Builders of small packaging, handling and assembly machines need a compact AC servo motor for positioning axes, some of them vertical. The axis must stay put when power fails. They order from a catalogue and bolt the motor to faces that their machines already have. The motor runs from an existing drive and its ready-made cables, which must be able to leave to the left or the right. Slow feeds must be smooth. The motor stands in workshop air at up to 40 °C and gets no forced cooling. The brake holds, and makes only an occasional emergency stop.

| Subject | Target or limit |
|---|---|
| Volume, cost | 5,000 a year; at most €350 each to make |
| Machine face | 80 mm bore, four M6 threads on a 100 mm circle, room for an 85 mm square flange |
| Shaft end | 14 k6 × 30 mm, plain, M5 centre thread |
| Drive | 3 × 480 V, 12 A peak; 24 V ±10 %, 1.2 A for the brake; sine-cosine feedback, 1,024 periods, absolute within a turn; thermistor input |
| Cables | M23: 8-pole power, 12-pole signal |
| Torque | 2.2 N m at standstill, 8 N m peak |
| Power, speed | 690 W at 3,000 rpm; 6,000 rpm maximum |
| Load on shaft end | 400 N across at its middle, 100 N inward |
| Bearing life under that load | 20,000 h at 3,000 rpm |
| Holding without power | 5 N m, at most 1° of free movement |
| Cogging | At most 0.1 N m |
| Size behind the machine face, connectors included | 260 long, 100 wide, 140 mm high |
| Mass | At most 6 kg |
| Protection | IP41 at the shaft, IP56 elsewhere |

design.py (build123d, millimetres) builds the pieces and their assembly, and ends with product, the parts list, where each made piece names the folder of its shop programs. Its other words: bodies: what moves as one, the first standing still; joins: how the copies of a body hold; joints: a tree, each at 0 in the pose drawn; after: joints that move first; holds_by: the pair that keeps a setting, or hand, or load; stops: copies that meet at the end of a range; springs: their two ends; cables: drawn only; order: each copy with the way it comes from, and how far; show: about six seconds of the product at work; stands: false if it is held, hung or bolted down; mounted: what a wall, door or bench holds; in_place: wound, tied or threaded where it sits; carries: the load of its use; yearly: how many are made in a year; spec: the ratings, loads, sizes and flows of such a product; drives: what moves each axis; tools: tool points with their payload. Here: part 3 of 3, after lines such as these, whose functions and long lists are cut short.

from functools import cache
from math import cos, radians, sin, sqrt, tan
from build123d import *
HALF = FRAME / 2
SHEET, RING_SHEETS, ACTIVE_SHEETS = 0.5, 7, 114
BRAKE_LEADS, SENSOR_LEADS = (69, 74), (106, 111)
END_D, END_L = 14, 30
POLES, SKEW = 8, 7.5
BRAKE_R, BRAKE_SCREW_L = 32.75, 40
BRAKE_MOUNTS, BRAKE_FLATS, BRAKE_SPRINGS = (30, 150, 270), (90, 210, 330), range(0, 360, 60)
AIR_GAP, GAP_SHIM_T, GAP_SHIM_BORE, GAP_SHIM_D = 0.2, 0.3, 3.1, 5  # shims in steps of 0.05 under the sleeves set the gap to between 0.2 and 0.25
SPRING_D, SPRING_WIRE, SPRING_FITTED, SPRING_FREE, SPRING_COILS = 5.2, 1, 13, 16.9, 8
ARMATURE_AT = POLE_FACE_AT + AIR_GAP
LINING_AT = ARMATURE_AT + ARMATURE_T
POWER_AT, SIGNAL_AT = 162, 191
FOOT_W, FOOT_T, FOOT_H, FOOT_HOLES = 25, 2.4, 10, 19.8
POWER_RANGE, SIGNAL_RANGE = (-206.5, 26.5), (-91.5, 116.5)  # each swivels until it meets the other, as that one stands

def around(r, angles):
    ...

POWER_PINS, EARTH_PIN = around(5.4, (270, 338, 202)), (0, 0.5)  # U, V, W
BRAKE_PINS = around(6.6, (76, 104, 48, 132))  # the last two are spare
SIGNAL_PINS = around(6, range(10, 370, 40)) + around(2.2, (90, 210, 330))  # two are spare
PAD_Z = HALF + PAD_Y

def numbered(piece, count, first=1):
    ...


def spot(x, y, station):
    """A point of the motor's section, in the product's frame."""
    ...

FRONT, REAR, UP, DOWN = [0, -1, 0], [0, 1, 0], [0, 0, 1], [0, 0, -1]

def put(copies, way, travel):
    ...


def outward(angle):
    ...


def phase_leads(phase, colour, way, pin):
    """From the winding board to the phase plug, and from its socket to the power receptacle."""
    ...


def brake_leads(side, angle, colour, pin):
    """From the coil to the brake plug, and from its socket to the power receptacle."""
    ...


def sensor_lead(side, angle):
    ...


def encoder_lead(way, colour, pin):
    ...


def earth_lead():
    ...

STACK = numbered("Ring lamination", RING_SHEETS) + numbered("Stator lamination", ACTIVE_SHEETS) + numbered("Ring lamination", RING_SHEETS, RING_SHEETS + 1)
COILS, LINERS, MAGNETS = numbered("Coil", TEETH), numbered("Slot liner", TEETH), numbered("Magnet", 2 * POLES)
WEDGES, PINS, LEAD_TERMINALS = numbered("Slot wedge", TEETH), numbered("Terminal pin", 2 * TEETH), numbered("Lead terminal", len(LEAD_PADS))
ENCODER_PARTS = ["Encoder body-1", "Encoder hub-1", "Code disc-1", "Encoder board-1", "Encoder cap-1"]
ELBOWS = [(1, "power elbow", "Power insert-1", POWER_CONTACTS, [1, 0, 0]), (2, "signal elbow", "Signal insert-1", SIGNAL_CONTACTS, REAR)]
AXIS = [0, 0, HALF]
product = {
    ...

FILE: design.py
    "bodies": {
        "frame": ["Front shield-1"],
        "rotor": ["Shaft-1", "Rotor core-1", *numbered("Balance ring", 2), *MAGNETS, "Magnet spacer-1", "Rotor band-1", "Front inner ring-1", "Rear inner ring-1", "Snap ring-1",
                  "Bearing circlip-1", "Key-1", "Brake hub-1", "Hub circlip-1", "Encoder hub-1", "Code disc-1", "Draw screw-1"],
        "brake disc": ["Brake disc-1", *numbered("Brake lining", 2)],
        "armature": ["Armature-1"],
        **{body: [f"Receptacle neck-{n}", f"Receptacle hood-{n}", f"Swivel O-ring-{n}", f"Swivel ring-{n}", insert, *contacts, f"Cap-{n}"]
           for n, body, insert, contacts, _ in ELBOWS},
    },
    "joins": [
        # Four flush laser seams along the coves hold the stack and join every sheet to the bare end rings, which the tie screws clamp to the earthed shields
        *[[a, b, "weld"] for a, b in zip(STACK, STACK[1:])],
        *[[pin, "Front shield-1", "press"] for pin in numbered("Stack pin", 2)],
        ["Coil insulator-1", "Stator lamination-1", "glue"], ["Coil insulator-2", f"Stator lamination-{ACTIVE_SHEETS}", "glue"],
        *[[coil, insulator, "glue"] for coil in COILS for insulator in numbered("Coil insulator", 2)],  # impregnating resin
        *[[liner, coil, "glue"] for liner, coil in zip(LINERS, COILS)],
        *[[wedge, liner, "glue"] for wedge, liner in zip(WEDGES, LINERS)],
        *[[pin, "Coil insulator-2", "press"] for pin in PINS],
        *[[COILS[k // 2], pin, "solder"] for k, pin in enumerate(PINS)],
        *[[copy, "Winding board-1", "solder"] for copy in PINS + LEAD_TERMINALS],
        ["Thermistor-1", "Winding board-1", "glue"],  # its tip lies between two coil ends
        ["Rim tape-1", "Coil insulator-2", "glue"],
        *[[copy, "Shaft-1", "press"] for copy in ["Rotor core-1", *numbered("Balance ring", 2), "Front inner ring-1", "Rear inner ring-1"]],
        *[[ring, "Rotor core-1", "glue"] for ring in numbered("Balance ring", 2)],  # warm brass loses part of its grip
        ["Key-1", "Shaft-1", "press"],  # h9 in a P9 keyway and shut in by the hub, drawn size for size
        ["Draw screw-1", "Shaft-1", "glue"],  # thread locker
        *[[magnet, "Rotor core-1", "glue"] for magnet in MAGNETS],
        ["Magnet spacer-1", "Rotor core-1", "glue"],
        *[["Rotor band-1", magnet, "glue"] for magnet in MAGNETS],
        ["Front outer ring-1", "Front shield-1", "press"],  # lightly; shoulder and circlip carry the thrust
        ["Front bearing O-ring-1", "Front outer ring-1", "press"],  # squeezed 20% in the shield's groove
        ["Bearing O-ring-1", "Rear outer ring-1", "press"],  # squeezed 20% in the shield's groove; the ring slides through it against the wave spring
        ["Bore circlip-1", "Front shield-1", "snap"],
        *[[clip, "Shaft-1", "snap"] for clip in ("Snap ring-1", "Bearing circlip-1", "Hub circlip-1")],
        ["Brake coil-1", "Brake magnet-1", "glue"],  # potted in epoxy
        *[[lining, "Brake disc-1", "glue"] for lining in numbered("Brake lining", 2)],
        *[[copy, "Rear shield-1", "glue"] for copy in numbered("Brake screw", 3)],  # thread locker
        ["Dowel-1", "Rear shield-1", "press"], ["Dowel-2", "Brake housing-1", "press"],
        ["Lead grommet-1", "Encoder housing-1", "press"],
        *[[copy, "Encoder housing-1", "glue"] for copy in [*numbered("Arm screw", 2), "Holder screw-1"]],  # thread locker
        *[[copy, "Encoder body-1", "glue"] for copy in numbered("Encoder screw", 2)],  # thread locker
        *[[plug, "Encoder board-1", "snap"] for plug in ("Encoder plug-1", "Thermistor plug-1")],
        *[[f"{kind} socket-1", other, "snap"] for kind in ("Phase", "Brake") for other in ("Socket holder-1", f"{kind} plug-1")],
        *[[f"Swivel ring-{n}", f"Receptacle neck-{n}", "snap"] for n in (1, 2)],
        *[[f"Cap-{n}", f"Receptacle hood-{n}", "press"] for n in (1, 2)],  # stretched over the thread's crests
        # Inserts latch in their hoods, and contacts in their inserts
        *[[insert, f"Receptacle hood-{n}", "press"] for n, _, insert, _, _ in ELBOWS],
        *[[contact, insert, "press"] for _, _, insert, contacts, _ in ELBOWS for contact in contacts],
        ["Label-1", "Encoder housing-1", "glue"],
    ],
    "joints": [
        # The brake coil draws the armature back, and the springs close it; as that is only on or off, it isn't listed under drives
        {"name": "brake", "type": "slide", "on": "frame", "moves": "armature", "at": spot(0, 0, ARMATURE_AT), "axis": FRONT, "range": [0, AIR_GAP]},
        {"name": "shaft", "type": "hinge", "on": "frame", "moves": "rotor", "at": AXIS, "axis": REAR, "after": {"brake": AIR_GAP}},
        {"name": "disc float", "type": "slide", "on": "rotor", "moves": "brake disc", "at": spot(0, 0, LINING_AT), "axis": FRONT, "range": [0, AIR_GAP],
         "after": {"brake": AIR_GAP}},
        *[{"name": f"{name} swivel", "type": "hinge", "on": "frame", "moves": f"{name} elbow", "at": [0, station, PAD_Z + FOOT_H], "axis": UP, "range": list(swing),
           "holds_by": [f"Swivel O-ring-{n}", f"Receptacle foot-{n}"]}
          for n, name, station, swing in ((1, "power", POWER_AT, POWER_RANGE), (2, "signal", SIGNAL_AT, SIGNAL_RANGE))],
    ],
    "stops": [
        {"joint": "brake", "at": 0, "between": ["Armature-1", "Brake lining-1"]},
        {"joint": "brake", "at": AIR_GAP, "between": ["Armature-1", "Brake magnet-1"]},
        {"joint": "disc float", "at": 0, "between": ["Brake lining-2", "Reaction plate-1"]},
        {"joint": "disc float", "at": AIR_GAP, "between": ["Brake lining-1", "Armature-1"]},
        *[{"joint": "power swivel", "at": end, "between": ["Receptacle hood-1", "Receptacle hood-2"]} for end in POWER_RANGE],
        {"joint": "signal swivel", "at": SIGNAL_RANGE[0], "between": ["Cap-2", "Cap-1"]},
        {"joint": "signal swivel", "at": SIGNAL_RANGE[1], "between": ["Receptacle hood-2", "Receptacle hood-1"]},
    ],
    "springs": [{"copy": f"Brake spring-{n}", "from": ["frame", spot(*p, ARMATURE_AT - SPRING_FITTED)], "to": ["armature", spot(*p, ARMATURE_AT)]}
                for n, p in enumerate(around(BRAKE_R, BRAKE_SPRINGS), 1)],
    "drives": [
        {"joint": "shaft", "by": ["Coil-1", "Magnet-1"], "rated": 2.2, "peak": 8, "speed": 36000, "brake": True},  # all twelve coils and sixteen magnets
    ],
    "tools": [{"on": "Shaft-1", "at": [0, -END_L / 2, HALF], "payload_kg": 0}],
    # Rails, all from the drive in its cabinet, which also holds the fuses, the current limit and the stop circuit:
    #   motor: 3 x 480 V from the inverter, 3.2 A rated and 12 A peak; 0.75 mm2 leads U, V, W from the power receptacle to the phase socket,
    #          and from the phase plug to the winding board, which joins the coils in star
    #   earth: 0.75 mm2 from the power receptacle to its lug in the encoder housing; bare joint faces and screws carry it on to both shields and the welded stack
    #   brake: 24 V 1 A from the drive's brake output; two 0.25 mm2 leads from the power receptacle to the brake socket, and from the brake plug to the coil; without it the brake closes
    #   encoder: 7 to 12 V 80 mA; supply, return, sine, cosine, their references and the RS-485 pair from the signal receptacle to the encoder plug
    #   thermistor: 2.5 V 1 mA from the drive's temperature input; two more leads to the encoder plug, and two from the thermistor plug to the bead
    "cables": [
        *phase_leads("U", "black", 0, POWER_PINS[0]), *phase_leads("V", "red", -1, POWER_PINS[1]), *phase_leads("W", "blue", 1, POWER_PINS[2]), earth_lead(),
        *brake_leads(-1, BRAKE_LEADS[0], "red", BRAKE_PINS[0]), *brake_leads(1, BRAKE_LEADS[1], "black", BRAKE_PINS[1]),
        sensor_lead(-1, SENSOR_LEADS[0]), sensor_lead(1, SENSOR_LEADS[1]),
        *[encoder_lead(way, colour, SIGNAL_PINS[pin])
          for way, (colour, pin) in enumerate(zip(("red", "blue", "white", "brown", "pink", "black", "grey", "green", "yellow", "orange"), (4, 5, 3, 10, 2, 6, 11, 7, 0, 8)))],
    ],
    "order": [
        {"group": "stack", "steps": [{"put": [STACK[0]]}, *[put(sheet, REAR, 5) for sheet in STACK[1:]]]},
        {"group": "pinned insulator", "steps": [{"put": ["Coil insulator-2"]}, put(PINS, REAR, 15)]},
        # Phase leads and thermistor come with their plugs on
        {"group": "stator", "steps": [
            {"put": ["@stack"]}, put(LINERS, REAR, 70), put("Coil insulator-1", FRONT, 15), put("@pinned insulator", REAR, 15),
            *[{"put": [coil], "in_place": "wound"} for coil in COILS], put(WEDGES, REAR, 80),
            put("Winding board-1", REAR, 15), put(LEAD_TERMINALS, REAR, 10), put("Thermistor-1", REAR, 15), {"put": ["Rim tape-1"], "in_place": "wound"}]},
        {"group": "rotor", "steps": [
            {"put": ["Shaft-1"]}, put("Balance ring-1", REAR, 140), put("Rotor core-1", REAR, 135), put("Magnet spacer-1", REAR, 115), put("Balance ring-2", REAR, 75),
            *[put(magnet, outward(k * 360 / POLES + k // POLES * SKEW), 15) for k, magnet in enumerate(MAGNETS)],
            {"put": ["Rotor band-1"], "in_place": "wound"},
            put(["Rear inner ring-1", "Rear outer ring-1"], REAR, 70), put("Bearing circlip-1", REAR, 60)]},
        # The seat centres the wave spring and the shim, and the O-ring keeps them in
        {"group": "rear shield", "steps": [{"put": ["Rear shield-1"]}, put("Wave spring-1", FRONT, 25), put("Shim-1", FRONT, 25), put("Bearing O-ring-1", FRONT, 15)]},
        {"group": "disc", "steps": [{"put": ["Brake disc-1"]}, put("Brake lining-1", FRONT, 10), put("Brake lining-2", REAR, 10)]},
        {"group": "brake magnet", "steps": [{"put": ["Brake magnet-1"]}, put("Brake coil-1", REAR, 25)]},
        {"group": "encoder housing", "steps": [{"put": ["Encoder housing-1"]}, put("Housing O-ring-2", FRONT, 10)]},
        {"group": "holder", "steps": [{"put": ["Socket holder-1"]}, put(["Phase socket-1", "Brake socket-1"], FRONT, 10)]},
        {"group": "encoder", "steps": [{"put": ENCODER_PARTS}, put("Torque arm-1", FRONT, 20), put(numbered("Encoder screw", 2), FRONT, 20)]},
        {"group": "cover", "steps": [{"put": ["Rear cover-1"]}, put("Housing O-ring-3", FRONT, 10)]},
        # Each contact is crimped on its own short lead and latched into the insert from behind; the leads go ahead of the insert through the elbow, and then get their sockets, lug or plug
        *[{"group": f"insert {n}", "steps": [{"put": [insert]}, put(contacts, [-v for v in way], 30)]} for n, _, insert, contacts, way in ELBOWS],
        *[{"group": f"elbow {n}", "steps": [{"put": [f"Receptacle neck-{n}", f"Receptacle hood-{n}"]}, put(f"Swivel O-ring-{n}", DOWN, 10), put(f"Swivel ring-{n}", DOWN, 10),
                                            put(f"@insert {n}", way, 30)]} for n, _, _, _, way in ELBOWS],
        {"put": ["Front shield-1"]}, put("Front bearing O-ring-1", REAR, 20),
        put(["Front inner ring-1", "Front outer ring-1"], REAR, 30), put("Bore circlip-1", REAR, 20), put(numbered("Stack pin", 2), REAR, 15),
        put("@rotor", REAR, 65), put("Snap ring-1", FRONT, 40), put("@stator", REAR, 145), put("@rear shield", REAR, 75), put(numbered("Tie screw", 4), FRONT, 100),
        put("Housing O-ring-1", REAR, 55), put("Dowel-1", REAR, 15),

        # The brake is built in place, so that the hub centres the disc before the screws draw the springs down
        put("Key-1", outward(0), 15), put("Brake hub-1", REAR, 35), put("Hub circlip-1", REAR, 25), put("@brake magnet", REAR, 55),
        put(numbered("Gap shim", 3), REAR, 10), put(numbered("Brake sleeve", 3), REAR, 15), put(numbered("Brake spring", 6), REAR, 25),
        put("Armature-1", REAR, 35), put("@disc", REAR, 30), put("Reaction plate-1", REAR, 25), put(numbered("Brake screw", 3), REAR, 50),
        put("Brake housing-1", REAR, 60), put(numbered("Brake housing screw", 4), REAR, 60), put("Dowel-2", REAR, 15),
        # The motor's three plugs pass the open window, and the grommet then shuts it round their leads
        put("@encoder housing", REAR, 20), put(numbered("Encoder housing screw", 4), REAR, 80), put("Lead grommet-1", REAR, 75),
        put(numbered("Foot O-ring", 2), UP, 10), put(numbered("Receptacle foot", 2), UP, 15), put(numbered("Foot screw", 8), UP, 20),
        # Each elbow's leads drop through its foot into the housing
        put(["@elbow 1", "Lead sleeve-1"], UP, 30), put(["@elbow 2", "Lead sleeve-2"], UP, 45),
        put("Earth lug-1", REAR, 70), put("Lock washer-1", REAR, 70), put("Lug screw-1", REAR, 75),
        put("@encoder", REAR, 75), put("Draw screw-1", REAR, 85), put(numbered("Arm screw", 2), REAR, 75), put("@holder", REAR, 45), put("Holder screw-1", REAR, 35),
        put(["Phase plug-1", "Brake plug-1", "Encoder plug-1", "Thermistor plug-1"], REAR, 40), put("@cover", REAR, 15), put(numbered("Cover screw", 4), REAR, 15),
        put("Earth saddle-1", [-1, 0, 0], 10), put("Earth screw-1", [-1, 0, 0], 15), put("Label-1", UP, 10),
        put("Cap-1", [1, 0, 0], 25), put("Cap-2", REAR, 25),
    ],
    "show": [
        {"move": {"power swivel": -150, "signal swivel": 60}, "seconds": 1},
        {"move": {"power swivel": 0, "signal swivel": 0}, "seconds": 0.8},
        {"move": {"brake": AIR_GAP}, "seconds": 0.3},
        {"move": {"disc float": AIR_GAP / 2}, "seconds": 0.1},
        {"move": {"shaft": 1080}, "seconds": 1.8},
        {"move": {"shaft": 900}, "seconds": 0.6},
        {"move": {"shaft": 0}, "seconds": 1.4},
        {"move": {"disc float": 0, "brake": 0}, "seconds": 0.3},
    ],
    "stands": False,
    "mounted": ["Front shield-1"],
    "carries": [{"on": ["Shaft-1"], "newtons": 400}],
    "spec": {
        "size": [None, None, 125], "grams": 4800, "volts": 480, "watts": 690, "ip": 41,
        "mates": [["Front shield-1", "PCD 100"], ["Shaft-1", "M5"]],
        "loads": [{"on": "Shaft-1", "newtons": 400, "way": [0, 0, -1], "at": [0, -END_L / 2, HALF]},
                  {"on": "Shaft-1", "newtons": 100, "way": REAR, "at": [0, -END_L, HALF]},
                  {"joint": "shaft", "newton_metres": 8}],
    },
}
